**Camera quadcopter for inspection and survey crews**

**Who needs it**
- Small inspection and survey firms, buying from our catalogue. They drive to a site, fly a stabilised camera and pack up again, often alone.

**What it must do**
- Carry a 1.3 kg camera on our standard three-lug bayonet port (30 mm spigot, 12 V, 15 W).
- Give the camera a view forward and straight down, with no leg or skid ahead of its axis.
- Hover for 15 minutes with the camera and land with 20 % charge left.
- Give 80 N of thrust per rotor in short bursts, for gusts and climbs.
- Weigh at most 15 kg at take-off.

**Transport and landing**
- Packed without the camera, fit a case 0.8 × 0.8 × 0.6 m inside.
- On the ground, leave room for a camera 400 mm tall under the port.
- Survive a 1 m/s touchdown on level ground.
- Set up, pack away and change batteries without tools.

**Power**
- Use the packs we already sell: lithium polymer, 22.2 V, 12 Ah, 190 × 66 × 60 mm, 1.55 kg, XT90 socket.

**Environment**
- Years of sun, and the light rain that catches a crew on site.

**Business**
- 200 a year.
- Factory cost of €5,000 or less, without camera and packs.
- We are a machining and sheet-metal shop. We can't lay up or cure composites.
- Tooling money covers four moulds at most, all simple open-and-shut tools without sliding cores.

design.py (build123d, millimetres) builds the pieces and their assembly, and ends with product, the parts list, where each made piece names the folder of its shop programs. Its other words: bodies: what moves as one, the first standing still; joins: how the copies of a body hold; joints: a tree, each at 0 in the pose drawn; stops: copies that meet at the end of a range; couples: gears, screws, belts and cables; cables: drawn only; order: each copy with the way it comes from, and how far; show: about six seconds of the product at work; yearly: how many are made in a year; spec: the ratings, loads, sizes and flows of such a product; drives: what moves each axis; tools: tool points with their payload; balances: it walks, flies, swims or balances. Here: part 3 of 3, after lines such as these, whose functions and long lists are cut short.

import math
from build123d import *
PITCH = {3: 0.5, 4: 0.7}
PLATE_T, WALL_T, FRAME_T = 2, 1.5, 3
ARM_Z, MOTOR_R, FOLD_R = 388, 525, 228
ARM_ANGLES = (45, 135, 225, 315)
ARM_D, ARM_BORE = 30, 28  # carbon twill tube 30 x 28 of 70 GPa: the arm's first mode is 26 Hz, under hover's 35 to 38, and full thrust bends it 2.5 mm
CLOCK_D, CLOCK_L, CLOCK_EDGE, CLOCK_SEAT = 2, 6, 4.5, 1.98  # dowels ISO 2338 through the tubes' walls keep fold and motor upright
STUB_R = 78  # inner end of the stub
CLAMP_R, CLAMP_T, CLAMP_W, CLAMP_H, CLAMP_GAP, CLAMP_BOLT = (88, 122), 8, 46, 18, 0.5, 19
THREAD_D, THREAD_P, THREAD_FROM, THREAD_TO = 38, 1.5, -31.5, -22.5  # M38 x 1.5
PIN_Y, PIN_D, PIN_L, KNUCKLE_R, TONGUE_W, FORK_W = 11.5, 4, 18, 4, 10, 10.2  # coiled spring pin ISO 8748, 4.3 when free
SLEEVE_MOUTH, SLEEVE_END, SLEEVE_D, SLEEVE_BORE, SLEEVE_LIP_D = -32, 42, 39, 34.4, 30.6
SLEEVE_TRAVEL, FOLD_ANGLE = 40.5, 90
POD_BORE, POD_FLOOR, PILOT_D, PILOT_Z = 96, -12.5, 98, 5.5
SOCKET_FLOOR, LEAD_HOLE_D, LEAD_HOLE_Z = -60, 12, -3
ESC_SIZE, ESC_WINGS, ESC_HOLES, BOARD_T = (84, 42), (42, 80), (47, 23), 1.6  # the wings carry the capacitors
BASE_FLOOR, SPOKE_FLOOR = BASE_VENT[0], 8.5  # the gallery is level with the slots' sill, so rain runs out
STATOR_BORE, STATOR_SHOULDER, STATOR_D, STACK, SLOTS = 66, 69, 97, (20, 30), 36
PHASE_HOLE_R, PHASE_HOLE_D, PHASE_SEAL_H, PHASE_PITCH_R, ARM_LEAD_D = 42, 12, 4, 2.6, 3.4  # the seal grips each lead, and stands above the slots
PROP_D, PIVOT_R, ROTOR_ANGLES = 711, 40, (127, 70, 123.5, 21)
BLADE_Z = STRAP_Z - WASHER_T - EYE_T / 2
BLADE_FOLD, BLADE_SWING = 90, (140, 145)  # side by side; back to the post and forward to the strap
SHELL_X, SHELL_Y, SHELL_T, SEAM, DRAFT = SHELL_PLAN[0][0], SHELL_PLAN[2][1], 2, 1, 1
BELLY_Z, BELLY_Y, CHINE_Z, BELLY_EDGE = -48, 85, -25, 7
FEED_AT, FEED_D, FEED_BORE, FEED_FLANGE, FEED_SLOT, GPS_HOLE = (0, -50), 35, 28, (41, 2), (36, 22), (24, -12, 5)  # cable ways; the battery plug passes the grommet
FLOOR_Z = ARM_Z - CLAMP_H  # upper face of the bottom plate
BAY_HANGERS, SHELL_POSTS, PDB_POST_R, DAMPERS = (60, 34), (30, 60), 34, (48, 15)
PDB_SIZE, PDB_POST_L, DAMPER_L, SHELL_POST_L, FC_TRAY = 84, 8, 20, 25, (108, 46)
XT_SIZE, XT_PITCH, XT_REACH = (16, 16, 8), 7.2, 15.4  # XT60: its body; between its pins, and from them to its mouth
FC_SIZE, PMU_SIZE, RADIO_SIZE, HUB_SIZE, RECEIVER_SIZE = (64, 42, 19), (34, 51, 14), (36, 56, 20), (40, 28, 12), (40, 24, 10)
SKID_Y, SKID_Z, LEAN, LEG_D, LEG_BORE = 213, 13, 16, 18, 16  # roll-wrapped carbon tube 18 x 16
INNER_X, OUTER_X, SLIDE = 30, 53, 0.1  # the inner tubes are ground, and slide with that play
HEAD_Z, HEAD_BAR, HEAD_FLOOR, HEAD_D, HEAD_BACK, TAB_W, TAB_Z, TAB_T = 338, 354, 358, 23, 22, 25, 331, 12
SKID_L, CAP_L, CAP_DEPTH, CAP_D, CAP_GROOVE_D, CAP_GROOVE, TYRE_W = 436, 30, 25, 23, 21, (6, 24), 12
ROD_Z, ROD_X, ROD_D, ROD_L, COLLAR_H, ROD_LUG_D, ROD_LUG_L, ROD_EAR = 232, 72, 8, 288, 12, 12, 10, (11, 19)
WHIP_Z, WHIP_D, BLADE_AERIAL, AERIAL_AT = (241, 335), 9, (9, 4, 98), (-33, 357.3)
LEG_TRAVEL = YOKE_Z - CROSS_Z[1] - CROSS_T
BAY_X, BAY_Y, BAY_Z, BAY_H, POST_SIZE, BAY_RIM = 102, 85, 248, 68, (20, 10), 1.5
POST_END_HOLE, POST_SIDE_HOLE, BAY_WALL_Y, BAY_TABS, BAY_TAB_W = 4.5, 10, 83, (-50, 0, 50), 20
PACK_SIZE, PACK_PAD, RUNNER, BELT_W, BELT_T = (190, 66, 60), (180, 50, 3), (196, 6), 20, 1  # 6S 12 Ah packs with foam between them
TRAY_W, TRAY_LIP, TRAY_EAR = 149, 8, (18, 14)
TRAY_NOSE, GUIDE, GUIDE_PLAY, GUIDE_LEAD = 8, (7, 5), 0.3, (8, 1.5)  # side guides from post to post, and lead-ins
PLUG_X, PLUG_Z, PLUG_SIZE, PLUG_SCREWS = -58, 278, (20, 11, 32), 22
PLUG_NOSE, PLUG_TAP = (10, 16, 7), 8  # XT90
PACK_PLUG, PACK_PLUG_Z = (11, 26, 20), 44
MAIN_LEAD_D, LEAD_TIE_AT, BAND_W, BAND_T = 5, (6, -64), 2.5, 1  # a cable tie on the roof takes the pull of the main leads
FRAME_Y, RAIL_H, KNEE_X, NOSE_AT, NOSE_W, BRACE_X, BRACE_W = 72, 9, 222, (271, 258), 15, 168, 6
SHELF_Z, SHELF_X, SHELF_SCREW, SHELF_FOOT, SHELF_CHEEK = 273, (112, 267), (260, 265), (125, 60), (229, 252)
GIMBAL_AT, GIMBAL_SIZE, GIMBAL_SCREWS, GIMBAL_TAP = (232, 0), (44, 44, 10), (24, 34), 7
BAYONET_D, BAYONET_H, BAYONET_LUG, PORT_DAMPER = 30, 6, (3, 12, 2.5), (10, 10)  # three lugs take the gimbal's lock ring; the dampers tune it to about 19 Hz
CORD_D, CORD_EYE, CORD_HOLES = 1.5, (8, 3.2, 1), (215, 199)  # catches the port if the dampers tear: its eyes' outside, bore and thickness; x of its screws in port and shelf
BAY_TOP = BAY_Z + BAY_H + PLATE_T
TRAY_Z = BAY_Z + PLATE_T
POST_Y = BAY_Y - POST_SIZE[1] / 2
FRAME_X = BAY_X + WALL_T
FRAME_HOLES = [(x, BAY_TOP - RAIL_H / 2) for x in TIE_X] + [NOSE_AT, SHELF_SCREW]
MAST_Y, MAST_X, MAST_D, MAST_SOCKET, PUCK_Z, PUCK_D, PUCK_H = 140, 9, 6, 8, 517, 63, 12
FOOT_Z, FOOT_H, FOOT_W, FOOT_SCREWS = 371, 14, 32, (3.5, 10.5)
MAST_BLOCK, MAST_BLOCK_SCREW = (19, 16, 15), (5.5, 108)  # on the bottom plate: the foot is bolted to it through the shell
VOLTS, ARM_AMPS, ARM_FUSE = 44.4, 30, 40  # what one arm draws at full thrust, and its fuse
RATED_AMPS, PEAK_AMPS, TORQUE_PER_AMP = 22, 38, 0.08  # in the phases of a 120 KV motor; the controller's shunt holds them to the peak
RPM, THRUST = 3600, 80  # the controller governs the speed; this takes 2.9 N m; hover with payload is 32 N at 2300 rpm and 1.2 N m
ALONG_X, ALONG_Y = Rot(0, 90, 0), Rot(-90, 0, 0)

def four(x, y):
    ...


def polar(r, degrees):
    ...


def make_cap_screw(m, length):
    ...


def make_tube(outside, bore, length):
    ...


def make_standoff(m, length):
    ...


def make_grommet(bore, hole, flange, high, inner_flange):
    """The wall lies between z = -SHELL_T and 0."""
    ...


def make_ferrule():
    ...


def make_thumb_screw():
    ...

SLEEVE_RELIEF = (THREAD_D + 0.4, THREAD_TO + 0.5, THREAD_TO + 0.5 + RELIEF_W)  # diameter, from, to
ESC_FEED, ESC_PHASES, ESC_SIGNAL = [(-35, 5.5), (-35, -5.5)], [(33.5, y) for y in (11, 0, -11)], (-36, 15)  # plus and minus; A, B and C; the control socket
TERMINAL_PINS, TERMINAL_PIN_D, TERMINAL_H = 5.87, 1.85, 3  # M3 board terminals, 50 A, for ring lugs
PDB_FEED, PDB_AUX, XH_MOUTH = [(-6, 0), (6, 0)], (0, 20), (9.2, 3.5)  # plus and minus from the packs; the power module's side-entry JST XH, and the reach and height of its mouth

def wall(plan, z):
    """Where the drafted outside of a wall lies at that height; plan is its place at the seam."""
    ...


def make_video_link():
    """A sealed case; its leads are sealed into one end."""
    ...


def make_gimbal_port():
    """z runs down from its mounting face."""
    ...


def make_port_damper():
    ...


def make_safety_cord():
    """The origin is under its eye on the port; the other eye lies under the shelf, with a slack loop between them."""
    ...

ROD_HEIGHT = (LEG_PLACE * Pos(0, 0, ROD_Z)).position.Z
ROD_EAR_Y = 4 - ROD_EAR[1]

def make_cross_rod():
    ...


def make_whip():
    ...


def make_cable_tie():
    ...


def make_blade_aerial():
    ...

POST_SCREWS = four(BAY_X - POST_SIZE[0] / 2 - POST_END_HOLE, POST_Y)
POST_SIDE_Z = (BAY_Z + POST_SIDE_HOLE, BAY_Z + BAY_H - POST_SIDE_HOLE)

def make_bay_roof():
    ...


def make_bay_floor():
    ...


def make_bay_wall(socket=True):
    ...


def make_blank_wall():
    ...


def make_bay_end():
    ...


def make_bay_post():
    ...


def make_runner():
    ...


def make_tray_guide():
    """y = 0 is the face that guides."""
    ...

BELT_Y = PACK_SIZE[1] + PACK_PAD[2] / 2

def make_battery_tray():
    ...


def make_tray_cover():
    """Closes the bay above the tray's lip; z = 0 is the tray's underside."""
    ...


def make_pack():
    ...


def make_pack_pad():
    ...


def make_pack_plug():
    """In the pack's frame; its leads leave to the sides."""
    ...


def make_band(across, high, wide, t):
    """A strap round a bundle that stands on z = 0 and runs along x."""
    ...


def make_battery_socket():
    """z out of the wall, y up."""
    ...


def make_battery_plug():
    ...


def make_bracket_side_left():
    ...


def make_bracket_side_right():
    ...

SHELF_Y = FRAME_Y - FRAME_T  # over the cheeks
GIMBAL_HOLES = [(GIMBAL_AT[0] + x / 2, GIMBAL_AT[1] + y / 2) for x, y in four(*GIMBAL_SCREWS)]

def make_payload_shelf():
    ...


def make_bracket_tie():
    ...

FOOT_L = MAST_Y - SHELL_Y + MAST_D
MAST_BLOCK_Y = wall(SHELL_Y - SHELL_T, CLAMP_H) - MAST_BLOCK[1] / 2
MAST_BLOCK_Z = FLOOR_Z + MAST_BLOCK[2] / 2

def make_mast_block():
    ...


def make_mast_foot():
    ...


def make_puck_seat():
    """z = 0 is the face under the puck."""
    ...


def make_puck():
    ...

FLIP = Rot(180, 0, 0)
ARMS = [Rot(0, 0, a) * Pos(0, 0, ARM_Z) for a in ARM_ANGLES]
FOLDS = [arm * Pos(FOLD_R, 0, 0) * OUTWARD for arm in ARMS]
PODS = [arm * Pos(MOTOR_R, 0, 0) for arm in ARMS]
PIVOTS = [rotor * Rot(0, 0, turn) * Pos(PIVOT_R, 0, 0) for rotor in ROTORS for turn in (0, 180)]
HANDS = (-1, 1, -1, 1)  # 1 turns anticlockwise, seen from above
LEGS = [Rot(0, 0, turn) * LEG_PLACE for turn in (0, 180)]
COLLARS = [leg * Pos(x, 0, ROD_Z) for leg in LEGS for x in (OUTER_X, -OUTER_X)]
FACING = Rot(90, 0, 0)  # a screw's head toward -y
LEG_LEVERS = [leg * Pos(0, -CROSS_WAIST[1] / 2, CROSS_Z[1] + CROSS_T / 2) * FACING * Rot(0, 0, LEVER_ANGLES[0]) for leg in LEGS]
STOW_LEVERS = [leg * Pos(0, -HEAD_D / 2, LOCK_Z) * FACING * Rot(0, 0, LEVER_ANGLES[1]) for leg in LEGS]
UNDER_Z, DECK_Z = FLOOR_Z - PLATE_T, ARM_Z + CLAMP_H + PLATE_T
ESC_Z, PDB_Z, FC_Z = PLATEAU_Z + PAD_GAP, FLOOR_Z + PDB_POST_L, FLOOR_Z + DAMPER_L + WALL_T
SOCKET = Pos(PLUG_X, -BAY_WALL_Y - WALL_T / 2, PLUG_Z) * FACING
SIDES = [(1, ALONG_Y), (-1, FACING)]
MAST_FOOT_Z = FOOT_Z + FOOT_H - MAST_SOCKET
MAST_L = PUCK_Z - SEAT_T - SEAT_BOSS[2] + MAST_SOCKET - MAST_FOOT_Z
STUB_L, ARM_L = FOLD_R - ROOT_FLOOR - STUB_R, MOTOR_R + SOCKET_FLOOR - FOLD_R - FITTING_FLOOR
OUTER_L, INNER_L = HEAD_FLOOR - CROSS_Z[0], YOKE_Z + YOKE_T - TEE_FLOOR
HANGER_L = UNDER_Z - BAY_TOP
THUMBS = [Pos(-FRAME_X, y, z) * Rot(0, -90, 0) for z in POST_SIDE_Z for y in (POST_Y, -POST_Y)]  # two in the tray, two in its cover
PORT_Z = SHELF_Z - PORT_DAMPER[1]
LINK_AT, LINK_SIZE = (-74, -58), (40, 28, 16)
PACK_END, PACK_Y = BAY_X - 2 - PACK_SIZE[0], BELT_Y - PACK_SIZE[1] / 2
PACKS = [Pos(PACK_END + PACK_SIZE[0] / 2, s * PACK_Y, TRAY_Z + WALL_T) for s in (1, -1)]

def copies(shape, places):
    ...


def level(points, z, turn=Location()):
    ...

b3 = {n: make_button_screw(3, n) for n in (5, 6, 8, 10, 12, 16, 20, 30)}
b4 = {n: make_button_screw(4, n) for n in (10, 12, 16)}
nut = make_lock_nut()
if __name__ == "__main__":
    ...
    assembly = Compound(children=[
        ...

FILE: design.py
        *copies(b3[16], [p * Pos(s * ROD_EAR[0] / 2, ROD_EAR_Y, 0) * Rot(0, 90 * s, 0) for p, s in zip(COLLARS, (-1, 1, -1, 1))]),  # Collar screw
        *copies(nut, [p * Pos(s * ROD_EAR[0] / 2, ROD_EAR_Y, 0) * Rot(0, 90 * s, 0) for p, s in zip(COLLARS, (1, -1, 1, -1))]),  # Collar nut
        *copies(make_cross_rod(), [Pos(x, 0, ROD_HEIGHT) * ALONG_Y for x in (ROD_X, -ROD_X)]),  # Cross rod
        *copies(make_cap_screw(4, 20), [Pos(x, s * (ROD_L / 2 + ROD_LUG_L), ROD_HEIGHT) * turn for s, turn in SIDES for x in (ROD_X, -ROD_X)]),  # Rod screw
        LEGS[0] * Pos(-OUTER_X, -(LEG_D + WHIP_D) / 2, WHIP_Z[0]) * make_whip(),  # Whip aerial-1
        *copies(make_cable_tie(), [LEGS[0] * Pos(-OUTER_X, 0, z) for z in (WHIP_Z[0] + 30, WHIP_Z[1] - 16)]),  # Aerial tie
        LEGS[0] * Pos(AERIAL_AT[0], -HEAD_D / 2, AERIAL_AT[1]) * FACING * make_blade_aerial(),  # Blade aerial-1
        LEGS[0] * Pos(AERIAL_AT[0], -HEAD_D / 2 - BLADE_AERIAL[1], AERIAL_AT[1]) * FACING * b3[10],  # Aerial screw-1
        *copies(make_standoff(4, HANGER_L), level(four(*BAY_HANGERS), BAY_TOP)),  # Bay hanger
        *copies(b4[10], level(four(*BAY_HANGERS), FLOOR_Z) + level(four(*BAY_HANGERS), BAY_TOP - PLATE_T, FLIP)),  # Hanger screw
        Pos(0, 0, BAY_TOP - PLATE_T) * make_bay_roof(),  # Bay roof-1
        Pos(0, 0, BAY_Z - PLATE_T) * make_bay_floor(),  # Bay floor-1
        *copies(make_bay_post(), [Pos(x, y, BAY_Z + BAY_H / 2) * Rot(0, 0, 180 * (x < 0)) for x, y in four(BAY_X - POST_SIZE[0] / 2, POST_Y)]),  # Bay post
        *copies(b3[8], level(POST_SCREWS, BAY_TOP) + level(POST_SCREWS, BAY_Z - PLATE_T, FLIP)),  # Post screw
        Pos(0, WALL_T / 2 - BAY_WALL_Y, BAY_Z + BAY_H / 2) * FACING * make_bay_wall(),  # Bay wall-1
        Rot(0, 0, 180) * Pos(0, WALL_T / 2 - BAY_WALL_Y, BAY_Z + BAY_H / 2) * FACING * make_blank_wall(),  # Blank wall-1
        Location(Plane.YZ.offset(BAY_X)) * Pos(0, BAY_Z + BAY_H / 2) * make_bay_end(),  # Bay end-1
        *copies(make_runner(), [Pos(0, s * (TRAY_W - RUNNER[1]) / 2, BAY_Z) for s in (1, -1)]),  # Tray runner
        *copies(make_tray_guide(), [Rot(0, 0, turn) * Pos(0, TRAY_W / 2 + GUIDE_PLAY, BAY_Z) for turn in (0, 180)]),  # Tray guide
        Pos(0, 0, TRAY_Z) * make_battery_tray(),  # Battery tray-1
        Pos(0, 0, TRAY_Z) * make_tray_cover(),  # Tray cover-1
        *copies(make_pack(), PACKS),  # Battery pack
        PACKS[0] * Pos(0, -PACK_SIZE[1] / 2, PACK_SIZE[2] / 2) * FACING * make_pack_pad(),  # Pack pad-1
        *copies(make_pack_plug(), PACKS),  # Pack plug
        Pos(0, 0, TRAY_Z) * make_band(2 * BELT_Y, PACK_SIZE[2] + WALL_T, BELT_W, BELT_T),  # Battery strap-1
        Pos(*LEAD_TIE_AT, BAY_TOP - PLATE_T) * Rot(0, 0, 90) * make_band(2 * MAIN_LEAD_D, PLATE_T + MAIN_LEAD_D, BAND_W, BAND_T),  # Lead tie-1
        *copies(make_ferrule(), THUMBS),  # Screw ferrule
        *copies(make_thumb_screw(), THUMBS),  # Thumb screw
        SOCKET * make_battery_socket(),  # Battery socket-1
        SOCKET * make_battery_plug(),  # Battery plug-1
        *copies(b3[8], [SOCKET * Pos(0, s * PLUG_SCREWS / 2, -WALL_T) * FLIP for s in (1, -1)]),  # Socket screw
        Pos(*LINK_AT, BAY_TOP) * make_video_link(),  # Video link-1
        make_bracket_side_left(),  # Bracket side left-1
        make_bracket_side_right(),  # Bracket side right-1
        *copies(b3[10], [Pos(FRAME_X + FRAME_T, y, z) * ALONG_X for y in (POST_Y, -POST_Y) for z in POST_SIDE_Z]),  # Bracket screw
        *copies(make_bracket_tie(), [Pos(x, 0, z) * ALONG_Y for x, z in FRAME_HOLES[:3]]),  # Bracket tie
        *copies(b3[8], [Pos(x, s * FRAME_Y, z) * turn for s, turn in SIDES for x, z in FRAME_HOLES[:3]]),  # Tie screw
        Pos(0, 0, SHELF_Z) * make_payload_shelf(),  # Payload shelf-1
        *copies(b3[10], [Pos(SHELF_SCREW[0], s * FRAME_Y, SHELF_SCREW[1]) * turn for s, turn in SIDES]),  # Shelf screw
        *copies(nut, [Pos(SHELF_SCREW[0], s * (SHELF_Y - PLATE_T), SHELF_SCREW[1]) * turn * FLIP for s, turn in SIDES]),  # Shelf nut
        *copies(make_standoff(3, SHELF_Z - BAY_Z), level(four(*SHELF_FOOT)[::3], BAY_Z)),  # Shelf post
        *copies(b3[8], level(four(*SHELF_FOOT)[::3], BAY_Z - PLATE_T, FLIP) + level(four(*SHELF_FOOT)[::3], SHELF_Z + PLATE_T)),  # Shelf post screw
        Pos(*GIMBAL_AT, PORT_Z) * FLIP * make_gimbal_port(),  # Gimbal port-1
        *copies(make_port_damper(), level(GIMBAL_HOLES, PORT_Z)),  # Port damper
        *copies(b3[6], level(GIMBAL_HOLES, SHELF_Z + PLATE_T)),  # Port screw
        Pos(CORD_HOLES[0], 0, PORT_Z) * make_safety_cord(),  # Safety cord-1
        Pos(CORD_HOLES[0], 0, PORT_Z + CORD_EYE[2]) * b3[6],  # Cord screw-1
        Pos(CORD_HOLES[1], 0, SHELF_Z + PLATE_T) * b3[8],  # Cord bolt-1
        Pos(CORD_HOLES[1], 0, SHELF_Z - CORD_EYE[2]) * FLIP * nut,  # Cord nut-1
        Pos(0, MAST_BLOCK_Y, MAST_BLOCK_Z) * make_mast_block(),  # Mast block-1
        *copies(b3[8], level(four(*MAST_BLOCK_SCREW)[:2], UNDER_Z, FLIP)),  # Mast block screw
        Pos(GPS_HOLE[0], wall(SHELL_Y, GPS_HOLE[1]), ARM_Z + GPS_HOLE[1]) * ALONG_Y * make_grommet(3, GPS_HOLE[2], GPS_HOLE[2] + 3, 1.5, GPS_HOLE[2] + 1.6),  # Mast grommet-1
        Pos(0, SHELL_Y, FOOT_Z) * make_mast_foot(),  # Mast foot-1
        *copies(make_cap_screw(3, 35), [Pos(0, SHELL_Y + FOOT_L, FOOT_Z + z) * ALONG_Y for z in FOOT_SCREWS]),  # Foot screw
        *copies(make_tube(MAST_D, 4, MAST_L), [Pos(x, MAST_Y, MAST_FOOT_Z) for x in (MAST_X, -MAST_X)]),  # Mast rod
        Pos(0, MAST_Y, PUCK_Z) * make_puck_seat(),  # Puck seat-1
        Pos(0, MAST_Y, PUCK_Z) * make_puck(),  # Satellite receiver-1
    ])

# ---------------------------------------------------------------- product
BLACK, CARBON, SHELL, STEEL = "black anodised", "#2c2a27 plastic", "#45423c plastic", "stainless steel"
AL, AL_HARD, AL_SHEET = "aluminium 6061-T6", "aluminium 7075-T6", "aluminium 5052-H32"
FOUR, BOTH = range(4), range(2)
X, Y, Z = Vector(1, 0, 0), Vector(0, 1, 0), Vector(0, 0, 1)


def made(name, material, finish, **more):
    return {name: {"folder": name.lower().replace(" ", "_"), "material": material, "finish": finish, **more}}


def unit(name, sold_as, material, finish, grams, **more):
    return {name: {"bought": sold_as, "material": material, "finish": finish, "grams": grams, **more}}


def screws(size, *names, finish="blackened steel"):
    return {name: {"bought": size, "finish": finish} for name in names}


def thread(male, d, start, end, pitch=None):
    return {"male": male, "d": d, "pitch": pitch or PITCH[d], "from": list(start), "to": list(end)}


def carbon(name, d, bore, length, more=""):
    return unit(name, f"carbon fibre tube {d} x {bore}, {length:g} long, ground to h9{more}", "carbon fibre", CARBON, round(math.pi / 4 * (d * d - bore * bore) * length * 0.00155, 1))


def standoff(name, m, length, finish="black anodised"):
    return unit(name, f"hexagon standoff M{m} x {length:g}, female-female, aluminium", "aluminium", finish, round(0.0057 * m * m * length, 1),
                threads=[thread(False, m, (0, 0, 0), (0, 0, length / 2)), thread(False, m, (0, 0, length), (0, 0, length / 2))])


def one(name, k):
    return f"{name}-{k + 1}"


def some(name, count, k=0):
    """The k-th run of so many copies."""
    return [one(name, k * count + i) for i in range(count)]


def blade_copy(i):
    return one("Blade CCW" if HANDS[i // 2] > 0 else "Blade CW", i // 4 * 2 + i % 2)


def point(place, x=0, y=0, z=0):
    return [round(v, 3) for v in (place * Pos(x, y, z)).position]


def way(place, direction):
    return [round(v, 6) for v in (place * Pos(direction)).position - place.position]


def put(names, side=None, travel=None, **more):
    return {"put": [names] if isinstance(names, str) else names, **({"from": list(side), "travel": travel} if side is not None else {}), **more}


def group(name, *steps):
    return {"group": name, "steps": list(steps)}


pieces = {
    **made("Bottom plate", AL_HARD, BLACK), **made("Top plate", AL_HARD, BLACK), **made("Root saddle", AL, BLACK), **made("Root cap", AL, BLACK), **made("Controller tray", AL, BLACK),
    **made("Lid", "ASA", SHELL), **made("Lower shell", "ASA", SHELL), **made("Lid block", AL, BLACK),
    **made("End gasket", "foam", "#8a867c plastic"), **made("Side gasket", "foam", "#8a867c plastic"),
    **made("Power board", "FR4", "green plastic"), **made("Speed controller", "FR4", "green plastic"), **made("Thermal pad", "silicone", "light blue plastic"),
    **made("Root fitting", AL_HARD, BLACK, threads=[thread(True, THREAD_D, (0, 0, THREAD_TO), (0, 0, THREAD_FROM), THREAD_P)]), **made("Arm fitting", AL_HARD, BLACK),
    **made("Lock sleeve", AL, BLACK, threads=[thread(False, THREAD_D, (0, 0, SLEEVE_MOUTH), (0, 0, SLEEVE_RELIEF[1]), THREAD_P)]),
    **made("Pod", AL, BLACK), **made("Lamp window", "resin", "#f2e6d0 plastic"), **made("Motor base", AL, BLACK), **made("Bell", AL, BLACK), **made("Motor shaft", "stainless steel 303", STEEL),
    **made("Hub", AL_HARD, BLACK), **made("Hub strap", AL_HARD, BLACK), **made("Pivot bush", "stainless steel 303", STEEL),
    **made("Blade CW", "PA6-GF30", "#2e2c29 plastic"), **made("Blade CCW", "PA6-GF30", "#2e2c29 plastic"),
    **made("Leg head", AL, BLACK), **made("Cross clamp", AL_HARD, BLACK), **made("Yoke", AL, BLACK), **made("Tee", AL, BLACK), **made("Skid cap", AL, BLACK), **made("Skid tyre", "rubber EPDM", "black rubber"),
    **made("Rod collar right", "PA12", "black plastic"), **made("Rod collar left", "PA12", "black plastic"), **made("Cross rod", AL, BLACK),
    **made("Bay roof", AL, BLACK), **made("Bay floor", AL, BLACK), **made("Bay wall", AL, BLACK), **made("Blank wall", AL, BLACK), **made("Tray cover", AL, BLACK), **made("Bay end", AL, BLACK), **made("Bay post", AL, BLACK),
    **made("Tray runner", "phenolic laminate", "black plastic"), **made("Battery tray", AL_SHEET, BLACK), **made("Pack pad", "foam", "black rubber"),

    **made("Bracket side left", AL_SHEET, BLACK), **made("Bracket side right", AL_SHEET, BLACK), **made("Payload shelf", AL_SHEET, BLACK), **made("Bracket tie", AL, BLACK),
    **made("Mast foot", AL, BLACK), **made("Puck seat", AL, "grey anodised"), **made("Mast block", AL, BLACK), **made("Bearing spacer", "stainless steel 303", STEEL),
    **made("Blade insert", "phosphor bronze", "bronze"), **made("Leg block", AL, BLACK), **made("Lock tab", AL, BLACK), **made("Tray guide", "phenolic laminate", "black plastic"),
    **carbon("Arm stub", ARM_D, ARM_BORE, STUB_L, ", twill, 70 GPa, drilled"), **carbon("Arm tube", ARM_D, ARM_BORE, ARM_L, ", twill, 70 GPa, drilled"), **carbon("Outer leg tube", LEG_D, LEG_BORE, OUTER_L),
    **carbon("Inner leg tube", LEG_D, LEG_BORE, INNER_L), **carbon("Skid tube", LEG_D, LEG_BORE, SKID_L), **carbon("Mast rod", MAST_D, 4, MAST_L),
    **standoff("Deck pillar", 3, 2 * CLAMP_H, "red anodised"), **standoff("Board post", 3, PDB_POST_L), **standoff("Shell post", 3, SHELL_POST_L),
    **standoff("Bay hanger", 4, HANGER_L), **standoff("Shelf post", 3, SHELF_Z - BAY_Z),
    **screws("ISO7380 M3x5", "Board screw"), **screws("ISO7380 M3x6", "Damper screw", "Controller screw", "Port screw", "Cord screw"), **screws("ISO4762 M3x35", "Foot screw"),
    **screws("ISO7380 M3x8", "Saddle screw", "Pillar screw", "Block screw", "Shell screw", "Post screw", "Tie screw", "Shelf post screw", "Socket screw", "Mast block screw", "Cord bolt"),
    **screws("ISO7380 M3x10", "Aerial screw", "Bracket screw", "Shelf screw"), **screws("ISO7380 M3x12", "Cross pinch screw", "Tee ear screw"),
    **screws("ISO7380 M3x16", "Pod pinch screw", "Collar screw", finish=STEEL), **screws("ISO7380 M3x20", "Yoke screw", "Tee screw", "Tab screw"), **screws("ISO7380 M3x30", "Clamp bolt", finish=STEEL),
    **screws("ISO7380 M4x10", "Shaft screw", "Hanger screw"), **screws("ISO7380 M4x12", "Strap screw", finish=STEEL), **screws("ISO7380 M4x16", "Guide screw"), **screws("ISO4762 M4x50", "Head screw"),
    **screws("ISO4762 M3x8", "Hub screw", finish=STEEL), **screws("ISO4762 M4x20", "Pivot screw", "Rod screw", finish=STEEL), **screws("ISO4762 M4x25", "Motor screw"),
    **screws("ISO10511 M3", "Collar nut", "Shelf nut", "Cord nut", finish=STEEL),
    **unit("Lid screw", "ultra-low head screw M3 x 8, head 6 x 0.8", "steel", "blackened steel", 0.5, threads=[thread(True, 3, (0, 0, 0), (0, 0, -8))]),
    **unit("Pod locating screw", "ultra-low head screw M3 x 8, head 6 x 0.8", "steel", "blackened steel", 0.5, threads=[thread(True, 3, (0, 0, 0), (0, 0, -8))]),
    **unit("Hinge pin", "coiled spring pin 4 x 18, heavy duty, ISO 8748", "stainless steel 420, hardened", STEEL, 1.3),
    **unit("Blade washer", "thrust washer 6.2 x 20 x 1.5, glass-filled PTFE", "PTFE", "#d8d2c0 plastic", 0.9),
    **unit("Wave washer", "wave spring washer for a 22 mm bearing, 17.5 x 21.7 x 0.25, free height 2", "spring steel", "blackened steel", 0.25, flexible=True),
    "Clock pin": {"bought": f"ISO2338 {CLOCK_D}x{CLOCK_L}"}, "Sleeve seal": {"bought": "ORING 32x1.5"},
    "Bearing outer ring": {"bought": "BEARING 6900"}, "Bearing inner ring": {"bought": "BEARING 6900"},
    **unit("Shaft washer", "large washer M4, 4.3 x 12 x 1", "stainless steel", STEEL, 0.8),
    **unit("Head spacer", "aluminium round spacer M4 x 5, plain, outside 8", "aluminium", BLACK, 0.48),
    **unit("Arm grommet", "wide-flanged tube grommet, hole 35, bore 28, flange 46 x 3", "rubber EPDM", "#45423c rubber", 5),
    **unit("Feed grommet", "rubber grommet for a 35 mm hole, 35 x 28, 2 mm panel", "rubber", "black rubber", 4.2, flexible=True),
    **unit("Mast grommet", "push-in cable grommet, hole 5, bore 3, flange 8", "rubber EPDM", "black rubber", 0.2),
    **unit("Pod bush", "flanged cable grommet 12 x 9 x 13", "silicone", "black rubber", 0.8), **unit("Phase bush", "flanged three-wire cable seal, hole 12, for 3.4 mm leads", "silicone", "black rubber", 0.9),
    **unit("Port damper", "silicone vibration damper 10 x 10, M3 male-female, 5 N/mm", "silicone", "black rubber", 1.8,
           threads=[thread(True, 3, (0, 0, 0), (0, 0, -6)), thread(False, 3, (0, 0, PORT_DAMPER[1]), (0, 0, PORT_DAMPER[1] - 5))]),
    **unit("Damper", "silicone vibration damper 10 x 20, M3 female-female", "silicone", "blue rubber", 2, threads=[thread(False, 3, (0, 0, 0), (0, 0, 6)), thread(False, 3, (0, 0, DAMPER_L), (0, 0, DAMPER_L - 6))]),
    **unit("Stator", "frameless outrunner motor 97 x 10, 36 slots, 42 poles, 120 KV, 44.4 V, 1400 W", "electrical steel", "grey steel", 215),
    **unit("Winding", "frameless outrunner motor 97 x 10, 36 slots, 42 poles, 120 KV, 44.4 V, 1400 W", "copper", "copper", 115),
    **unit("Magnet ring", "frameless outrunner motor 97 x 10, 36 slots, 42 poles, 120 KV, 44.4 V, 1400 W", "steel and neodymium", "nickel", 95),
    **unit("Flight controller", "flight controller with gyroscopes, accelerometers and barometer, 5 V 4 W", "aluminium", "dark grey anodised", 66),
    **unit("Power module", "power module, 44.4 V to 12 V 3 A and 5 V 3 A, with voltage sensing", "aluminium", BLACK, 45),
    **unit("Radio", "data and video radio 2.4 GHz with fan, 12 V 8 W", "aluminium", BLACK, 70), **unit("Bus hub", "CAN bus hub, 5 V 0.2 W", "ABS", "black plastic", 15),
    **unit("Receiver", "remote control receiver 868 MHz, 5 V 0.5 W", "ABS", "black plastic", 12), **unit("Video link", "video converter in a sealed case with sealed-in leads, 12 V 2 W", "aluminium", BLACK, 30),
    **unit("Gimbal port", "gimbal quick-release port, three-lug bayonet for 2 kg, 12 V 15 W, drilled and tapped M3 for the safety cord", "aluminium", BLACK, 55,
           threads=[thread(False, 3, (x / 2, y / 2, 0), (x / 2, y / 2, GIMBAL_TAP)) for x, y in four(*GIMBAL_SCREWS) + [(2 * (CORD_HOLES[0] - GIMBAL_AT[0]), 0)]]),
    **unit("Satellite receiver", "GNSS receiver with compass, 63 mm puck, 5 V 0.5 W", "ABS", "white plastic", 60),
    **unit("Whip aerial", "dipole aerial 2.4 GHz, 94 mm", "ABS", "#23252b plastic", 9), **unit("Blade aerial", "blade aerial 868 MHz, 98 mm", "ABS", "black plastic", 6),
    **unit("Aerial tie", "cable tie 2.5 x 160", "PA6", "black plastic", 0.3, flexible=True), **unit("Lead tie", "cable tie 2.5 x 100", "PA6", "black plastic", 0.2, flexible=True),
    **unit("Battery strap", "hook-and-loop battery strap 20 x 450", "fabric", "black fabric", 9),
    **unit("Safety cord", "stainless steel safety cord 1.5 x 28 with two M3 eyes, 1 kN", "stainless steel", STEEL, 1, flexible=True),
    **unit("Battery pack", "lithium polymer pack 6S 22.2 V 12 Ah 15C, hard case with XT90 socket, thermistor and protection board that trips at 150 A", "lithium polymer", "#1e1e20 plastic", 1550),
    **unit("Battery socket", "anti-spark battery socket 120 A, panel mount", "PA6", "#f0a03c plastic", 12, threads=[thread(False, 3, (0, y, 0), (0, y, PLUG_TAP)) for y in (PLUG_SCREWS / 2, -PLUG_SCREWS / 2)]),
    **unit("Battery plug", "anti-spark battery plug 120 A", "PA6", "#f0a03c plastic", 9), **unit("Pack plug", "XT90 cable plug, right-angled, 120 A peak", "PA6", "black plastic", 9),
    **unit("Arm socket", "XT60 board socket, right-angled, 60 A", "PA6", "yellow plastic", 4), **unit("Arm plug", "XT60 cable plug, 60 A", "PA6", "yellow plastic", 3),
    **unit("Thumb screw", "captive panel screw M3, self-clinching, knurled knob 12", "stainless steel 303", STEEL, 6, threads=[thread(True, 3, (0, 0, -WALL_T), (0, 0, -8))]),
    **unit("Screw ferrule", "captive panel screw M3, self-clinching, knurled knob 12", "stainless steel 303", STEEL, 1.5),
    **unit("Lever screw", "thumb lever screw M4 x 16, lever 17 mm", "aluminium and steel", "red anodised", 5, threads=[thread(True, 4, (0, 0, 0), (0, 0, -16))]),
}

bodies, joints, joins, stops, drives, couples = {"frame": ["Bottom plate-1"]}, [], [], [], [], []
SLEEVE_TURNS = 360 * SLEEVE_TRAVEL / THREAD_P
STOW_TURNS, LEVER_TURN = 5 * 360, 360  # so far the levers are turned to free a leg; nothing stops them there, and they can be screwed right out


def stowed(k):
    """The blades side by side, lying in along their arm."""
    return {f"rotor {k + 1}": (ARM_ANGLES[k] + BLADE_FOLD - ROTOR_ANGLES[k] + 180) % 360 - 180, f"blade {k + 1}a": BLADE_FOLD, f"blade {k + 1}b": -BLADE_FOLD}


def unlocked(k):
    return {f"lock {k + 1}.turn": SLEEVE_TURNS}


for k in FOUR:
    n = k + 1
    bodies[f"arm {n}"] = [one(p, k) for p in ("Arm fitting", "Arm tube", "Pod", "Lamp window", "Pod bush", "Phase bush", "Thermal pad", "Speed controller", "Motor base", "Stator", "Winding", "Wave washer")] \
        + [one("Pod locating screw", k), one("Clock pin", k + 8)] + some("Pod pinch screw", 2, k) + some("Controller screw", 4, k) + some("Motor screw", 4, k) + some("Bearing outer ring", 2, k)
    bodies[f"sleeve {n}"] = [one("Lock sleeve", k)]
    bodies[f"rotor {n}"] = [one(p, k) for p in ("Bell", "Magnet ring", "Motor shaft", "Bearing spacer", "Shaft washer", "Shaft screw", "Hub", "Hub strap", "Strap screw")] \
        + some("Bearing inner ring", 2, k) + some("Hub screw", 4, k) + some("Pivot bush", 2, k) + some("Blade washer", 4, k) + some("Pivot screw", 2, k)
    joints += [
        {"name": f"fold {n}", "type": "hinge", "on": "frame", "moves": f"arm {n}", "at": point(FOLDS[k], y=PIN_Y), "axis": list(Z), "range": [0, FOLD_ANGLE],
         "after": {**stowed(k), **stowed((k + 1) % 4), **stowed((k - 1) % 4), **unlocked(k)},
         "holds_by": [one("Hinge pin", k), one("Arm fitting", k)]},  # the sleeve locks the arm straight; folded, the spring pin's drag holds it
        {"name": f"lock {n}", "type": "turn-slide", "on": f"arm {n}", "moves": f"sleeve {n}", "at": point(FOLDS[k]), "axis": way(FOLDS[k], Z), "range": {"slide": [0, SLEEVE_TRAVEL], "turn": [0, SLEEVE_TURNS]}},
        {"name": f"rotor {n}", "type": "hinge", "on": f"arm {n}", "moves": f"rotor {n}", "at": point(PODS[k]), "axis": list(Z)}]
    stops += [{"joint": f"fold {n}", "at": end, "between": [one("Arm fitting", k), one("Root fitting", k)]} for end in (0, FOLD_ANGLE)]
    couples.append({"follows": f"lock {n}.slide", "drive": f"lock {n}.turn", "ratio": THREAD_P / 360, "between": [one("Root fitting", k), one("Lock sleeve", k)]})
    drives.append({"joint": f"rotor {n}", "by": [one("Stator", k), one("Magnet ring", k)], "rated": RATED_AMPS * TORQUE_PER_AMP, "peak": PEAK_AMPS * TORQUE_PER_AMP, "speed": 6 * RPM, "brake": False})
    for i in (2 * k, 2 * k + 1):
        name = f"blade {n}{'ab'[i % 2]}"
        bodies[name] = [blade_copy(i), one("Blade insert", i)]
        joins.append([one("Blade insert", i), blade_copy(i), "glue"])
        joints.append({"name": name, "type": "hinge", "on": f"rotor {n}", "moves": name, "at": point(PIVOTS[i], z=BLADE_Z), "axis": list(Z), "range": sorted([-HANDS[k] * BLADE_SWING[0], HANDS[k] * BLADE_SWING[1]]),
                       "holds_by": [one("Blade washer", 2 * i), blade_copy(i)]})  # pressed by the pivot screw
    joins += [[one(a, k), one(b, k), how] for a, b, how in (
        ("Root fitting", "Arm stub", "glue"), ("Hinge pin", "Root fitting", "press"), ("Arm fitting", "Arm tube", "glue"), ("Pod", "Arm tube", "clamp"), ("Lamp window", "Pod", "glue"),
        ("Pod bush", "Pod", "glue"), ("Phase bush", "Motor base", "glue"), ("Stator", "Motor base", "glue"), ("Magnet ring", "Bell", "glue"), ("Motor shaft", "Bell", "press"))]
    joins += [[one("Arm socket", k), "Power board-1", "solder"], [one("Arm plug", k), one("Arm socket", k), "press"]]  # a plug holds by its sprung contacts and pulls out by hand
    joins += [[one("Clock pin", i), seat, "press"] for i, seat in ((k, one("Root saddle", 2 * k)), (k + 4, one("Root fitting", k)), (k + 8, one("Arm fitting", k)))]
    joins += [[one("Bearing outer ring", 2 * k), one("Motor base", k), "press"]] + [[c, one("Motor shaft", k), "press"] for c in some("Bearing inner ring", 2, k)]
    joins += [[one("Outer leg tube", k), one("Leg head", k // 2), "glue"], [one("Yoke", k // 2), one("Inner leg tube", k), "clamp"], [one("Tee", k), one("Inner leg tube", k), "clamp"],
              [one("Tee", k), one("Skid tube", k // 2), "clamp"], [one("Skid cap", k), one("Skid tube", k // 2), "glue"], [one("Skid tyre", k), one("Skid cap", k), "glue"],
              [one(("Rod collar right", "Rod collar left")[k % 2], k // 2), one("Outer leg tube", k), "clamp"]]
    joins += [[c, one("Outer leg tube", k), "clamp"] for c in some("Cross clamp", 2, k // 2)]
for k, side in enumerate(("near", "far")):
    bodies[f"{side} skid"] = [one("Yoke", k), one("Skid tube", k)] + [c for p in ("Inner leg tube", "Yoke screw", "Tee", "Tee screw", "Tee ear screw", "Skid cap", "Skid tyre") for c in some(p, 2, k)]
    bodies[f"{side} leg lever"], bodies[f"{side} stow lever"] = [one("Lever screw", k)], [one("Lever screw", k + 2)]
    joints += [
        {"name": f"{side} leg", "type": "slide", "on": "frame", "moves": f"{side} skid", "at": point(LEGS[k]), "axis": way(LEGS[k], -Z), "range": [0, LEG_TRAVEL], "lifted": True,
         "after": {f"{side} leg lever": LEVER_TURN, f"{side} stow lever": STOW_TURNS}, "holds_by": [one("Cross clamp", 2 * k + 1), one("Inner leg tube", 2 * k)]},
        *[{"name": f"{side} {kind} lever", "type": "screw", "on": "frame", "moves": f"{side} {kind} lever", "at": point(place), "axis": way(place, Z), "pitch": PITCH[4], "range": [0, turn]}
          for kind, place, turn in (("leg", LEG_LEVERS[k], LEVER_TURN), ("stow", STOW_LEVERS[k], STOW_TURNS))]]
    stops += [{"joint": f"{side} leg", "at": 0, "between": [one("Tee", 2 * k), one("Cross clamp", 2 * k)]},
              {"joint": f"{side} leg", "at": LEG_TRAVEL, "between": [one("Yoke", k), one("Cross clamp", 2 * k + 1)]}]
    joins += [[one("Mast rod", k), "Mast foot-1", "glue"], [one("Mast rod", k), "Puck seat-1", "glue"], [one("Tray runner", k), "Bay floor-1", "glue"],
              [one("Tray guide", k), "Bay floor-1", "glue"], [one("Screw ferrule", k), "Battery tray-1", "press"], [one("Screw ferrule", k + 2), "Tray cover-1", "press"],
              [one("End gasket", k), "Lower shell-1", "glue"], [one("Side gasket", k), "Lower shell-1", "glue"],
              [one("Aerial tie", k), "Whip aerial-1", "tie"], [one("Aerial tie", k), "Outer leg tube-2", "tie"], ["Battery strap-1", one("Battery pack", k), "tie"],
              [one("Pack plug", k), one("Battery pack", k), "press"]]  # pulls out by hand
joins += [[f"{c}-1", "Bottom plate-1", "glue"] for c in ("Power module", "Radio", "Bus hub", "Receiver")]
joins += [["Flight controller-1", "Controller tray-1", "glue"], ["Video link-1", "Bay roof-1", "glue"], ["Satellite receiver-1", "Puck seat-1", "glue"],
          ["Battery strap-1", "Battery tray-1", "tie"], ["Pack pad-1", "Battery pack-1", "glue"], ["Lead tie-1", "Bay roof-1", "tie"],
          ["Feed grommet-1", "Lower shell-1", "snap"], ["Mast grommet-1", "Lower shell-1", "snap"], ["Battery plug-1", "Battery socket-1", "press"]]  # pulls out by hand


def arm_steps(k):
    """One arm from its stub to its open pod, and its motor, built on the bench."""
    out, across = Vector(way(ARMS[k], X)), Vector(way(ARMS[k], Y))
    lower, upper = ([one("Bearing outer ring", i), one("Bearing inner ring", i)] for i in (2 * k, 2 * k + 1))
    return [
        group(f"bell {k + 1}", put(one("Bell", k)), put(one("Magnet ring", k), -Z, 30), put(one("Motor shaft", k), -Z, 60)),
        group(f"motor {k + 1}", put(one("Motor base", k)), put(one("Phase bush", k), Z, 12), put(lower, -Z, 20), put(one("Bearing spacer", k), Z, 25),
              put(one("Wave washer", k), Z, 15), put(upper, Z, 20), put([one("Stator", k), one("Winding", k)], Z, 30), put(f"@bell {k + 1}", Z, 40),
              put(one("Shaft washer", k), -Z, 15), put(one("Shaft screw", k), -Z, 20)),
        group(f"pod {k + 1}", put(one("Pod", k)), put(one("Lamp window", k), -Z, 20), put(one("Pod bush", k), -out, 65), put(one("Thermal pad", k), Z, 30), put(one("Speed controller", k), Z, 30),
              put(some("Controller screw", 4, k), Z, 30)),
        group(f"arm {k + 1}", put(one("Root fitting", k)), put(one("Sleeve seal", k), out, 20), put(one("Arm stub", k), -out, 35), put(one("Clock pin", k + 4), -Z, 12), put(one("Arm grommet", k), -out, 75),
              put(one("Arm fitting", k), out, 15), put(one("Hinge pin", k), Z, 25), put(one("Arm tube", k), out, 35), put(one("Clock pin", k + 8), -Z, 12), put(one("Lock sleeve", k), out, ARM_L + 50),
              put(f"@pod {k + 1}", out, 55), put(one("Pod locating screw", k), Z, 15), put(some("Pod pinch screw", 2, k), -across, 25))]


def propeller_steps(k):
    washers = some("Blade washer", 4, k)
    return [*[group(f"blade {i + 1}", put(blade_copy(i)), put(one("Blade insert", i), -Z, 12)) for i in (2 * k, 2 * k + 1)],
            put(one("Hub", k), Z, 30), put(some("Hub screw", 4, k), Z, 25), put(some("Pivot bush", 2, k), Z, 15),
            put(washers[::2], Z, 15), put(f"@blade {2 * k + 1}", Z, 30), put(f"@blade {2 * k + 2}", Z, 30),
            put(washers[1::2], Z, 15), put(one("Hub strap", k), Z, 15), put(some("Pivot screw", 2, k) + [one("Strap screw", k)], Z, 30)]


def leg_steps(k):
    along, front, right = (Vector(way(LEGS[k], d)) for d in (Z, -Y, X))
    (a, b), tubes = (2 * k, 2 * k + 1), INNER_L + 20
    return [
        group(f"skid {k + 1}", put(one("Skid tube", k)), *[step for i, s in ((a, 1), (b, -1)) for step in (
            put(one("Tee", i), s * right, SKID_L / 2), put(one("Skid cap", i), s * right, 35), put(one("Skid tyre", i), s * right, 30), put(one("Inner leg tube", i), along, 25),
            put([one("Tee screw", i), one("Tee ear screw", i)], s * front, 30))]),
        group(f"leg {k + 1}", put(one("Leg head", k)), put(one("Lock tab", k), front, 15), put(some("Tab screw", 2, k), front, 25),
              put(some("Outer leg tube", 2, k), -along, 30), put([one("Rod collar right", k), one("Rod collar left", k)], -along, ROD_Z),
              *[step for i, s in ((a, 1), (b, -1)) for step in (put(one("Collar screw", i), -s * right, 20), put(one("Collar nut", i), s * right, 10))],
              put(one("Cross clamp", b), -along, 100), put(one("Cross clamp", a), -along, 20), put(some("Cross pinch screw", 4, k), front, 20),
              put(one("Yoke", k), path=[list(-25 * along), list(-40 * front)]), put(f"@skid {k + 1}", -along, tubes), put(some("Yoke screw", 2, k), front, 30),
              put([one("Guide screw", k), one("Lever screw", k), one("Lever screw", k + 2)], front, 25))]


# Every screw in metal but the levers and thumb screws goes in with medium thread locker, which no join names
# The guide screws are drawn up only until the legs slide without shake; the order can't say so
# Each arm's harness is drawn outward from the centre, lugs and control plug first, and screwed to the controller in the open pod; the motor's three lugs follow before it is lowered
# Each bell is balanced with its magnets and shaft to G6.3 by epoxy putty under its ceiling, and blades are sanded to pairs within 5 g mm; the plans have no such step
# Silicone fills the lead tie's two holes in the bay roof once it is tied
order = [
    put("Bottom plate-1"),
    put(some("Deck pillar", 4) + some("Leg block", 4) + some("Board post", 4) + some("Damper", 4) + ["Mast block-1"], Z, 20),
    put(some("Pillar screw", 8) + some("Board screw", 4) + some("Damper screw", 4) + some("Mast block screw", 2), -Z, 20),
    put(some("Shell post", 4) + some("Bay hanger", 4), -Z, 20), put(some("Shell screw", 4) + some("Hanger screw", 4), Z, 50),
    group("power", put("Power board-1"), put(some("Arm socket", 4), Z, 10)),
    put("@power", Z, 50), put(some("Board screw", 4, 1), Z, 40), put("Controller tray-1", Z, 30), put(some("Damper screw", 4, 1), Z, 30),
    put([f"{c}-1" for c in ("Flight controller", "Power module", "Radio", "Bus hub", "Receiver")], Z, 50),
    put(some("Root saddle", 8), Z, 50), put(some("Saddle screw", 16), -Z, 15), put(some("Clock pin", 4), Z, 25),
    *[step for k in FOUR for step in (*arm_steps(k), put(f"@arm {k + 1}", Z, 60), put(one("Arm plug", k), path=[way(ARMS[k], 10 * X), list(40 * Z)]))],
    put(some("Root cap", 8), Z, 30), group("deck", put("Top plate-1"), put(some("Lid block", 2), -Z, 10), put(some("Block screw", 4), Z, 15)),
    put("@deck", Z, 30), put(some("Pillar screw", 8, 1) + some("Clamp bolt", 16), Z, 55),
    *[step for k in FOUR for step in (put(f"@motor {k + 1}", Z, 20), put(some("Motor screw", 4, k), -Z, 35))],
    group("belly", put("Lower shell-1"), put("Feed grommet-1", -Z, 12), put("Mast grommet-1", Y, 12), put(some("End gasket", 2) + some("Side gasket", 2), Z, 10)),
    put("@belly", -Z, 90), put(some("Shell screw", 4, 1), -Z, 20), put("Mast foot-1", Y, 25), put(some("Foot screw", 2), Y, 45), put(some("Head spacer", 8), -Z, 15),
    *[step for k in BOTH for step in (*leg_steps(k), put(f"@leg {k + 1}", -Z, 30))], put(some("Head screw", 8), Z, 65),
    group("socket wall", put("Bay wall-1"), put("Battery socket-1", -Y, 15), put(some("Socket screw", 2), Y, 15)),
    group("bay", put("Bay floor-1"), put(some("Tray runner", 2), Z, 10), put(some("Tray guide", 2), Z, 10), put(some("Bay post", 4) + some("Shelf post", 2), Z, 10), put(some("Post screw", 4, 1) + some("Shelf post screw", 2), -Z, 15),
          put("@socket wall", Z, 75), put("Blank wall-1", Z, 75), put("Bay roof-1", Z, 35), put(some("Post screw", 4), Z, 15), put("Video link-1", Z, 10)),
    put("@bay", path=[list(-4 * Z), list(-260 * X)]), put(some("Hanger screw", 4, 1), -Z, 90), put("Lead tie-1", in_place="tied"), put("Bay end-1", path=[list(4 * X), list(180 * Y)]),
    group("port", put("Gimbal port-1"), put(some("Port damper", 4), Z, 12), put("Safety cord-1", Z, 15), put("Cord screw-1", Z, 20)),
    group("bracket", put("Payload shelf-1"), put("@port", -Z, 35), put(some("Port screw", 4) + ["Cord bolt-1"], Z, 15), put("Cord nut-1", -Z, 10), put("Bracket side left-1", Y, 10), put(some("Bracket tie", 3), -Y, 10), put("Bracket side right-1", -Y, 10),
          put(some("Tie screw", 3) + ["Shelf screw-1"], Y, 15), put(some("Tie screw", 3, 1) + ["Shelf screw-2"], -Y, 15), put("Shelf nut-1", -Y, 10), put("Shelf nut-2", Y, 10)),
    put("@bracket", X, 60), put(some("Bracket screw", 4), X, 15), put(some("Shelf post screw", 2, 1), Z, 15),
    put("Cross rod-1", X, 40), put("Cross rod-2", -X, 40), put(some("Rod screw", 2), Y, 30), put(some("Rod screw", 2, 1), -Y, 30),
    put(["Whip aerial-1", "Blade aerial-1"], way(LEGS[0], -Y), 25), put(some("Aerial tie", 2), in_place="tied"), put("Aerial screw-1", way(LEGS[0], -Y), 20),
    put("Lid-1", Z, 50), put(some("Lid screw", 2), X, 15), put(some("Lid screw", 2, 1), -X, 15),
    put(some("Mast rod", 2), Z, 20), put("Puck seat-1", Z, 15), put("Satellite receiver-1", Z, 10),
    *[step for k in FOUR for step in propeller_steps(k)],
    group("packs", put("Battery tray-1"), *[put([one("Screw ferrule", k), one("Thumb screw", k)], -X, 15) for k in BOTH],
          put("Battery pack-1", Z, 20), put("Pack pad-1", -Y, 10), put("Battery pack-2", Z, 70), put("Battery strap-1", in_place="threaded")),
    put("@packs", -X, 220),
    put(some("Pack plug", 2), -X, 30), put("Battery plug-1", path=[list(12 * X), list(-6 * Y), list(-280 * Z)]),
    group("tray cover", put("Tray cover-1"), *[put([one("Screw ferrule", k), one("Thumb screw", k)], -X, 15) for k in (2, 3)]),
    put("@tray cover", -X, 30),
]

# 44.4 V, 30 A an arm: a 40 A fuse on the power board, XT60, two 14 AWG leads through stub, fold and tube to the speed controller; from there three 14 AWG leads, 38 A at the peak, to the winding.
# No brake and no encoder: the controller finds the rotor by its back-EMF, limits speed and current, and falls back to 22 A after 10 s or when hot.
# The power module hangs on a 3 A fuse. 12 V 3 A: gimbal port, radio, and through the radio's lead the video link. 5 V 3 A: flight controller, receiver, bus hub, and through the hub the satellite receiver.
# Signal and 5 V leads are multi-core, with their own return. Flight controller: one control lead to each speed controller, which works that pod's lamp and reports speed, current and temperature.
RED, ORANGE, DARK, GREY = "red rubber", "#f08a4a rubber", "black rubber", "#6b665c rubber"


def run(body, place, points, first=None, last=None):
    """A cable's points on one body, each heading from the point before it to the next."""
    p = [Vector(*q) for q in points]
    ways = [((b - a).normalized() + (c - b).normalized()) for a, b, c in zip(p, p[1:], p[2:])]
    ways = [p[1] - p[0] if first is None else first, *ways, p[-1] - p[-2] if last is None else last]
    return [[body, point(place, *q), way(place, w.normalized())] for q, w in zip(p, ways)]


def lead(d, finish, points, first=None, last=None):
    return {"d": d, "finish": finish, "through": run("frame", Location(), points, first, last)}


def arm_lead(k, d, finish, phase, start, first, end):
    """From the centre to the pod; a loose twist in the stub gives the slack for the fold."""
    def wound(r, x, turns):
        return (x, *polar(r, phase + 360 * turns))
    twist = [wound(r, STUB_R + 20 * i, i / 4 - 1) for i, r in enumerate((5, 8, 8, 8, 8, 8, 5))]
    inner = run("frame", ARMS[k], [*start, *twist, wound(2.6, FOLD_R - 12, 0.5)], first, X)
    outer = run(f"arm {k + 1}", ARMS[k], [wound(2.6, FOLD_R + 12, 0.5), wound(2.6, MOTOR_R - 100, 0.5), *end], X)
    return {"d": d, "finish": finish, "through": inner + outer}


cables = []
FC_PORT_Z, ESC_TOP = FC_Z + FC_SIZE[2] / 2, ESC_Z + BOARD_T
LUG_Z = ESC_TOP + TERMINAL_H + ARM_LEAD_D / 2
SIDE_LOOP = [(25, 8, -3.4), (12, 4, -2.5), (2, 12, -0.5), (10, 22, 1.5), (24, 17, 1.5), (36, 6, 1)]  # slack to lift the motor off its pod
PHASE_LOOPS = [SIDE_LOOP, [(24, 0, -3.4), (0, -1, -3.4), (-10, -13, -3.4), (0, -23, -3.4), (22, -20, -3), (37, -18, -2), (43.5, -6, -0.5)], [(x, -y, z) for x, y, z in SIDE_LOOP]]
PHASE_SPREAD = [polar(PHASE_PITCH_R, a) for a in (120, 0, -120)]
for k in FOUR:
    plug_x, plug_z, hole_x = PDB_SIZE / 2 + XT_SIZE[0] - 4, PDB_Z + BOARD_T + XT_SIZE[2] / 2 - ARM_Z, MOTOR_R + SOCKET_FLOOR
    for (x, y), finish, phase in zip(ESC_FEED, (RED, DARK), (-30, 210)):
        s = math.copysign(1, y)
        cables.append(arm_lead(k, ARM_LEAD_D, finish, phase, [(plug_x, 3.6 * s, plug_z)], X, [(hole_x, 2.2 * s, LEAD_HOLE_Z - 1.5), (hole_x + 12, 2.4 * s, LEAD_HOLE_Z - 1.5), (MOTOR_R + x, y, LUG_Z)]))
    sx, sy = (math.copysign(1, v) for v in polar(1, ARM_ANGLES[k]))
    on_arm = ARMS[k].inverse()
    cables.append(arm_lead(k, 2, GREY, 90, [point(on_arm, sx * (FC_SIZE[0] / 2 - 3), sy * 13.5, FC_PORT_Z), point(on_arm, sx * 42, sy * 22, FC_PORT_Z), (62, 0, 8)], Vector(way(on_arm, sx * X)),
                           [(hole_x, 0, LEAD_HOLE_Z + 2.5), (hole_x + 12, 1, LEAD_HOLE_Z + 2.5), (MOTOR_R + ESC_SIGNAL[0] - 5, 7, LEAD_HOLE_Z + 2), (MOTOR_R + ESC_SIGNAL[0], ESC_SIGNAL[1], ESC_TOP + 4)]))
    for pad, loop, (x, y) in zip(ESC_PHASES, PHASE_LOOPS, PHASE_SPREAD):
        cables.append({"d": ARM_LEAD_D, "finish": DARK, "through": run(f"arm {k + 1}", PODS[k], [(*pad, LUG_Z), *loop, *[(PHASE_HOLE_R + x, y, z) for z in (PILOT_Z - 1, PILOT_Z, BASE_FLOOR + PHASE_SEAL_H, STACK[0] - 4)]], -X, Z)})

(FX, FY), BELLY = FEED_AT, ARM_Z + BELLY_Z
PLUG_END, PLUG_Y = PLUG_X + 1.5 * PLUG_SIZE[0], -BAY_WALL_Y - WALL_T / 2 - PLUG_SIZE[1] / 2
LEAD_X, LEAD_Y, LEAD_Z = PACK_END - PACK_PLUG[0] / 2, PACK_Y - PACK_PLUG[1] / 2, TRAY_Z + WALL_T + PACK_PLUG_Z
for (x, y), finish, side, dz, climb in zip(PDB_FEED, (ORANGE, DARK), (-2.8, 2.8), (7, -7), ([(-8, -92, 294), (10, -92, 315), (7, -80, 327)], [(8, -92, 274), (33, -92, 296), (34, -88, 322), (16, -78, 327)])):
    tied = [(LEAD_TIE_AT[0] + math.copysign(MAIN_LEAD_D / 2, side), LEAD_TIE_AT[1] + dy, BAY_TOP + MAIN_LEAD_D / 2 + 0.1) for dy in (-1.5, 1.5)]
    cables.append(lead(MAIN_LEAD_D, finish, [(PLUG_END, PLUG_Y, PLUG_Z + dz), *climb, *tied, (side, FY - 1, BELLY - 5), (side, FY, BELLY + 6), (x, FY + 14, BELLY + 17), (x, -14, BELLY + 18), (x, y, PDB_Z)], X, Z))
PMU_TOP, RADIO_TOP, HUB_TOP_Z, RECEIVER_TOP = (FLOOR_Z + size[2] - 3 for size in (PMU_SIZE, RADIO_SIZE, HUB_SIZE, RECEIVER_SIZE))
FC_END, MAST_LEAD = FC_SIZE[0] / 2 - 3, MAST_X + MAST_D / 2 + 1.2


def through_belly(dx, dy):
    return [(FX + dx, FY + dy, FLOOR_Z + 4), (FX + dx, FY + dy, BELLY + 6), (FX + dx, FY + dy, BELLY - 3)]


cables += [
    # The loop beside the pack pays out 70 mm to draw its plug
    lead(MAIN_LEAD_D, RED, [(LEAD_X, -LEAD_Y - PACK_PLUG[1], LEAD_Z + 4), (-98.5, -59, 301), (-94, -69, 304), (-84, -71.5, 307), (-30, -74, 310), (-14, -74, 295), (-29, -72, 280), (-48, -72, 281),
                            (PLUG_X, -BAY_WALL_Y - 1, PLUG_Z + 3)], -Y, -Y),
    lead(MAIN_LEAD_D, DARK, [(LEAD_X, LEAD_Y, LEAD_Z - 4), (-98, 4, 286), (-96, -16, 277), (-96, -62, 275), (-91, -71.2, 275), (-74, -71.5, 275), (PLUG_X, -BAY_WALL_Y - 1, PLUG_Z - 3)], -Y, -Y),
    lead(MAIN_LEAD_D, DARK, [(LEAD_X, -LEAD_Y, LEAD_Z + 4), (-99, 0, 310), (LEAD_X, LEAD_Y, LEAD_Z + 4)], Y, Y),
    lead(3, RED, [*[(PDB_AUX[0], PDB_AUX[1] + y, PDB_Z + BOARD_T + XH_MOUTH[1]) for y in (0, XH_MOUTH[0])], (-3, 43, 385), (-16, 49, 390), (-36, 43, 393), (-57, 27, 394), (-65, 5, 393), (-69, 0, PMU_TOP)], Y, -Z),
    lead(2.5, GREY, [(-69, 9, PMU_TOP), (-60, 7, 398), (-FC_END, 4.5, FC_PORT_Z)], Z, X),
    lead(2.5, RED, [(-93, 9, PMU_TOP), (-84, 18, 396), (-40, 29, 394), (40, 29, 396), (62, 16, 398), (68, 9, RADIO_TOP)], Z, -Z),
    lead(2.5, GREY, [(FC_END, 4.5, FC_PORT_Z), (58, 2, 399), (68, 0, RADIO_TOP)], X, -Z),
    lead(2, GREY, [(FC_END, -4.5, FC_PORT_Z), (42, -12, 405), (34, -34, 402), (18, -62, 392), (15, -73.5, RECEIVER_TOP)], X, -Z),
    lead(2, RED, [(-69, -9, PMU_TOP), (-62, -20, 400), (-36, -42, 398), (-20, -70, 394), (-15, -82.5, RECEIVER_TOP)], Z, -Z),
    lead(2, RED, [(-93, 0, PMU_TOP), (-80, 14, 401), (-44, 36, 400), (-22, 70, 397), (-15, 82.5, HUB_TOP_Z)], Z, -Z),
    lead(2, GREY, [(-FC_END, -4.5, FC_PORT_Z), (-40, -2, 407), (-40, 26, 407), (-20, 60, 394), (-15, 73.5, HUB_TOP_Z)], -X, -Z),
    lead(2.4, GREY, [(15, 82.5, HUB_TOP_Z), (19, 92, 389), *[(GPS_HOLE[0], y, ARM_Z + GPS_HOLE[1]) for y in (108, 116, 123)], (20, 136, 388), *[(MAST_LEAD, MAST_Y, z) for z in (405, 412, 455, 462)],
                     (20, MAST_Y, 483), (40, MAST_Y, 501), (45, MAST_Y, 515), (PUCK_D / 2 + 4, MAST_Y, PUCK_Z + 5)], Z, -X),
    lead(2, DARK, [(68, -9, RADIO_TOP), (58, -24, 396), (16, -46, 386), *through_belly(1.5, -5.5), (-14, -72, 331),
                   *[point(LEGS[0], *p) for p in ((-38, 16, 344), (-39.7, -8, 347), (-45, -17, 347), (-OUTER_X, -13.5, WHIP_Z[1]))]], Z, Vector(way(LEGS[0], -Z))),
    lead(2, DARK, [(-15, -73.5, RECEIVER_TOP), (-10, -62, 388), *through_belly(-1.5, -5.5), (-10, -72, 328), (-15, -112, 322), (-17, -134, 319), point(LEGS[0], AERIAL_AT[0] + BLADE_AERIAL[0] / 2, -13.5, 312)], Z),
    lead(2, DARK, [(94, -9, RADIO_TOP), (82, -18, 398), (50, -29, 394), (12, -42, 386), *through_belly(-1.5, 5.5), (-16, -46, 328), (-40, -52, 326), (LINK_AT[0] + LINK_SIZE[0] / 2, LINK_AT[1], 326)], Z, -X),
    lead(2, RED, [(-93, -9, PMU_TOP), (-82, -18, 394), (-50, -29, 392), (-10, -42, 386), *through_belly(1.5, 5.5), (18, -48, 326), (100, -62, 321), (205, -64, 321), (232, -62, 310), (240, -46, 290), (238, -39, 266), (236, -22, PORT_Z - 5)], Z, Y),
    lead(3, DARK, [(LINK_AT[0] + LINK_SIZE[0] / 2, LINK_AT[1] - 7, 324), (0, -72, 320), (60, -72, 321), (115, -68, 325), (150, -66, 322), (190, -62, 320), (216, -50, 300), (224, -41, 268), (226, -22, PORT_Z - 5)], X, Y),
]

LEG_SIDES, RUN = ("near", "far"), 5 * 360
show = [
    {"move": {f"{side} {kind} lever": turn for side in LEG_SIDES for kind, turn in (("leg", LEVER_TURN), ("stow", STOW_TURNS))}, "seconds": 0.5},
    {"move": {f"{side} leg": LEG_TRAVEL for side in LEG_SIDES}, "seconds": 0.9},
    {"move": {f"{side} leg lever": 0 for side in LEG_SIDES}, "seconds": 0.3},
    {"move": {f"rotor {k + 1}": HANDS[k] * RUN + stowed(k)[f"rotor {k + 1}"] for k in FOUR}, "seconds": 2.8, "steady": True},
    {"move": {name: turn for k in FOUR for name, turn in stowed(k).items() if name.startswith("blade")}, "seconds": 0.6},
    {"move": {name: turn for k in FOUR for name, turn in unlocked(k).items()}, "seconds": 0.6},
    {"move": {f"fold {k + 1}": FOLD_ANGLE for k in FOUR}, "seconds": 1.2},
]

product = {
    "name": "Industrial quadcopter", "yearly": 200, "pieces": pieces, "bodies": bodies, "joins": joins, "joints": joints, "stops": stops, "couples": couples, "drives": drives, "cables": cables, "order": order,
    "show": show, "balances": True,
    "tools": [{"on": "Gimbal port-1", "at": [*GIMBAL_AT, PORT_Z - GIMBAL_SIZE[2] - BAYONET_H], "payload_kg": 1.3}],
    "spec": {"grams": 11000, "volts": VOLTS, "loads": [{"on": "Motor base-1", "newtons": THRUST, "way": list(Z)}]},
}
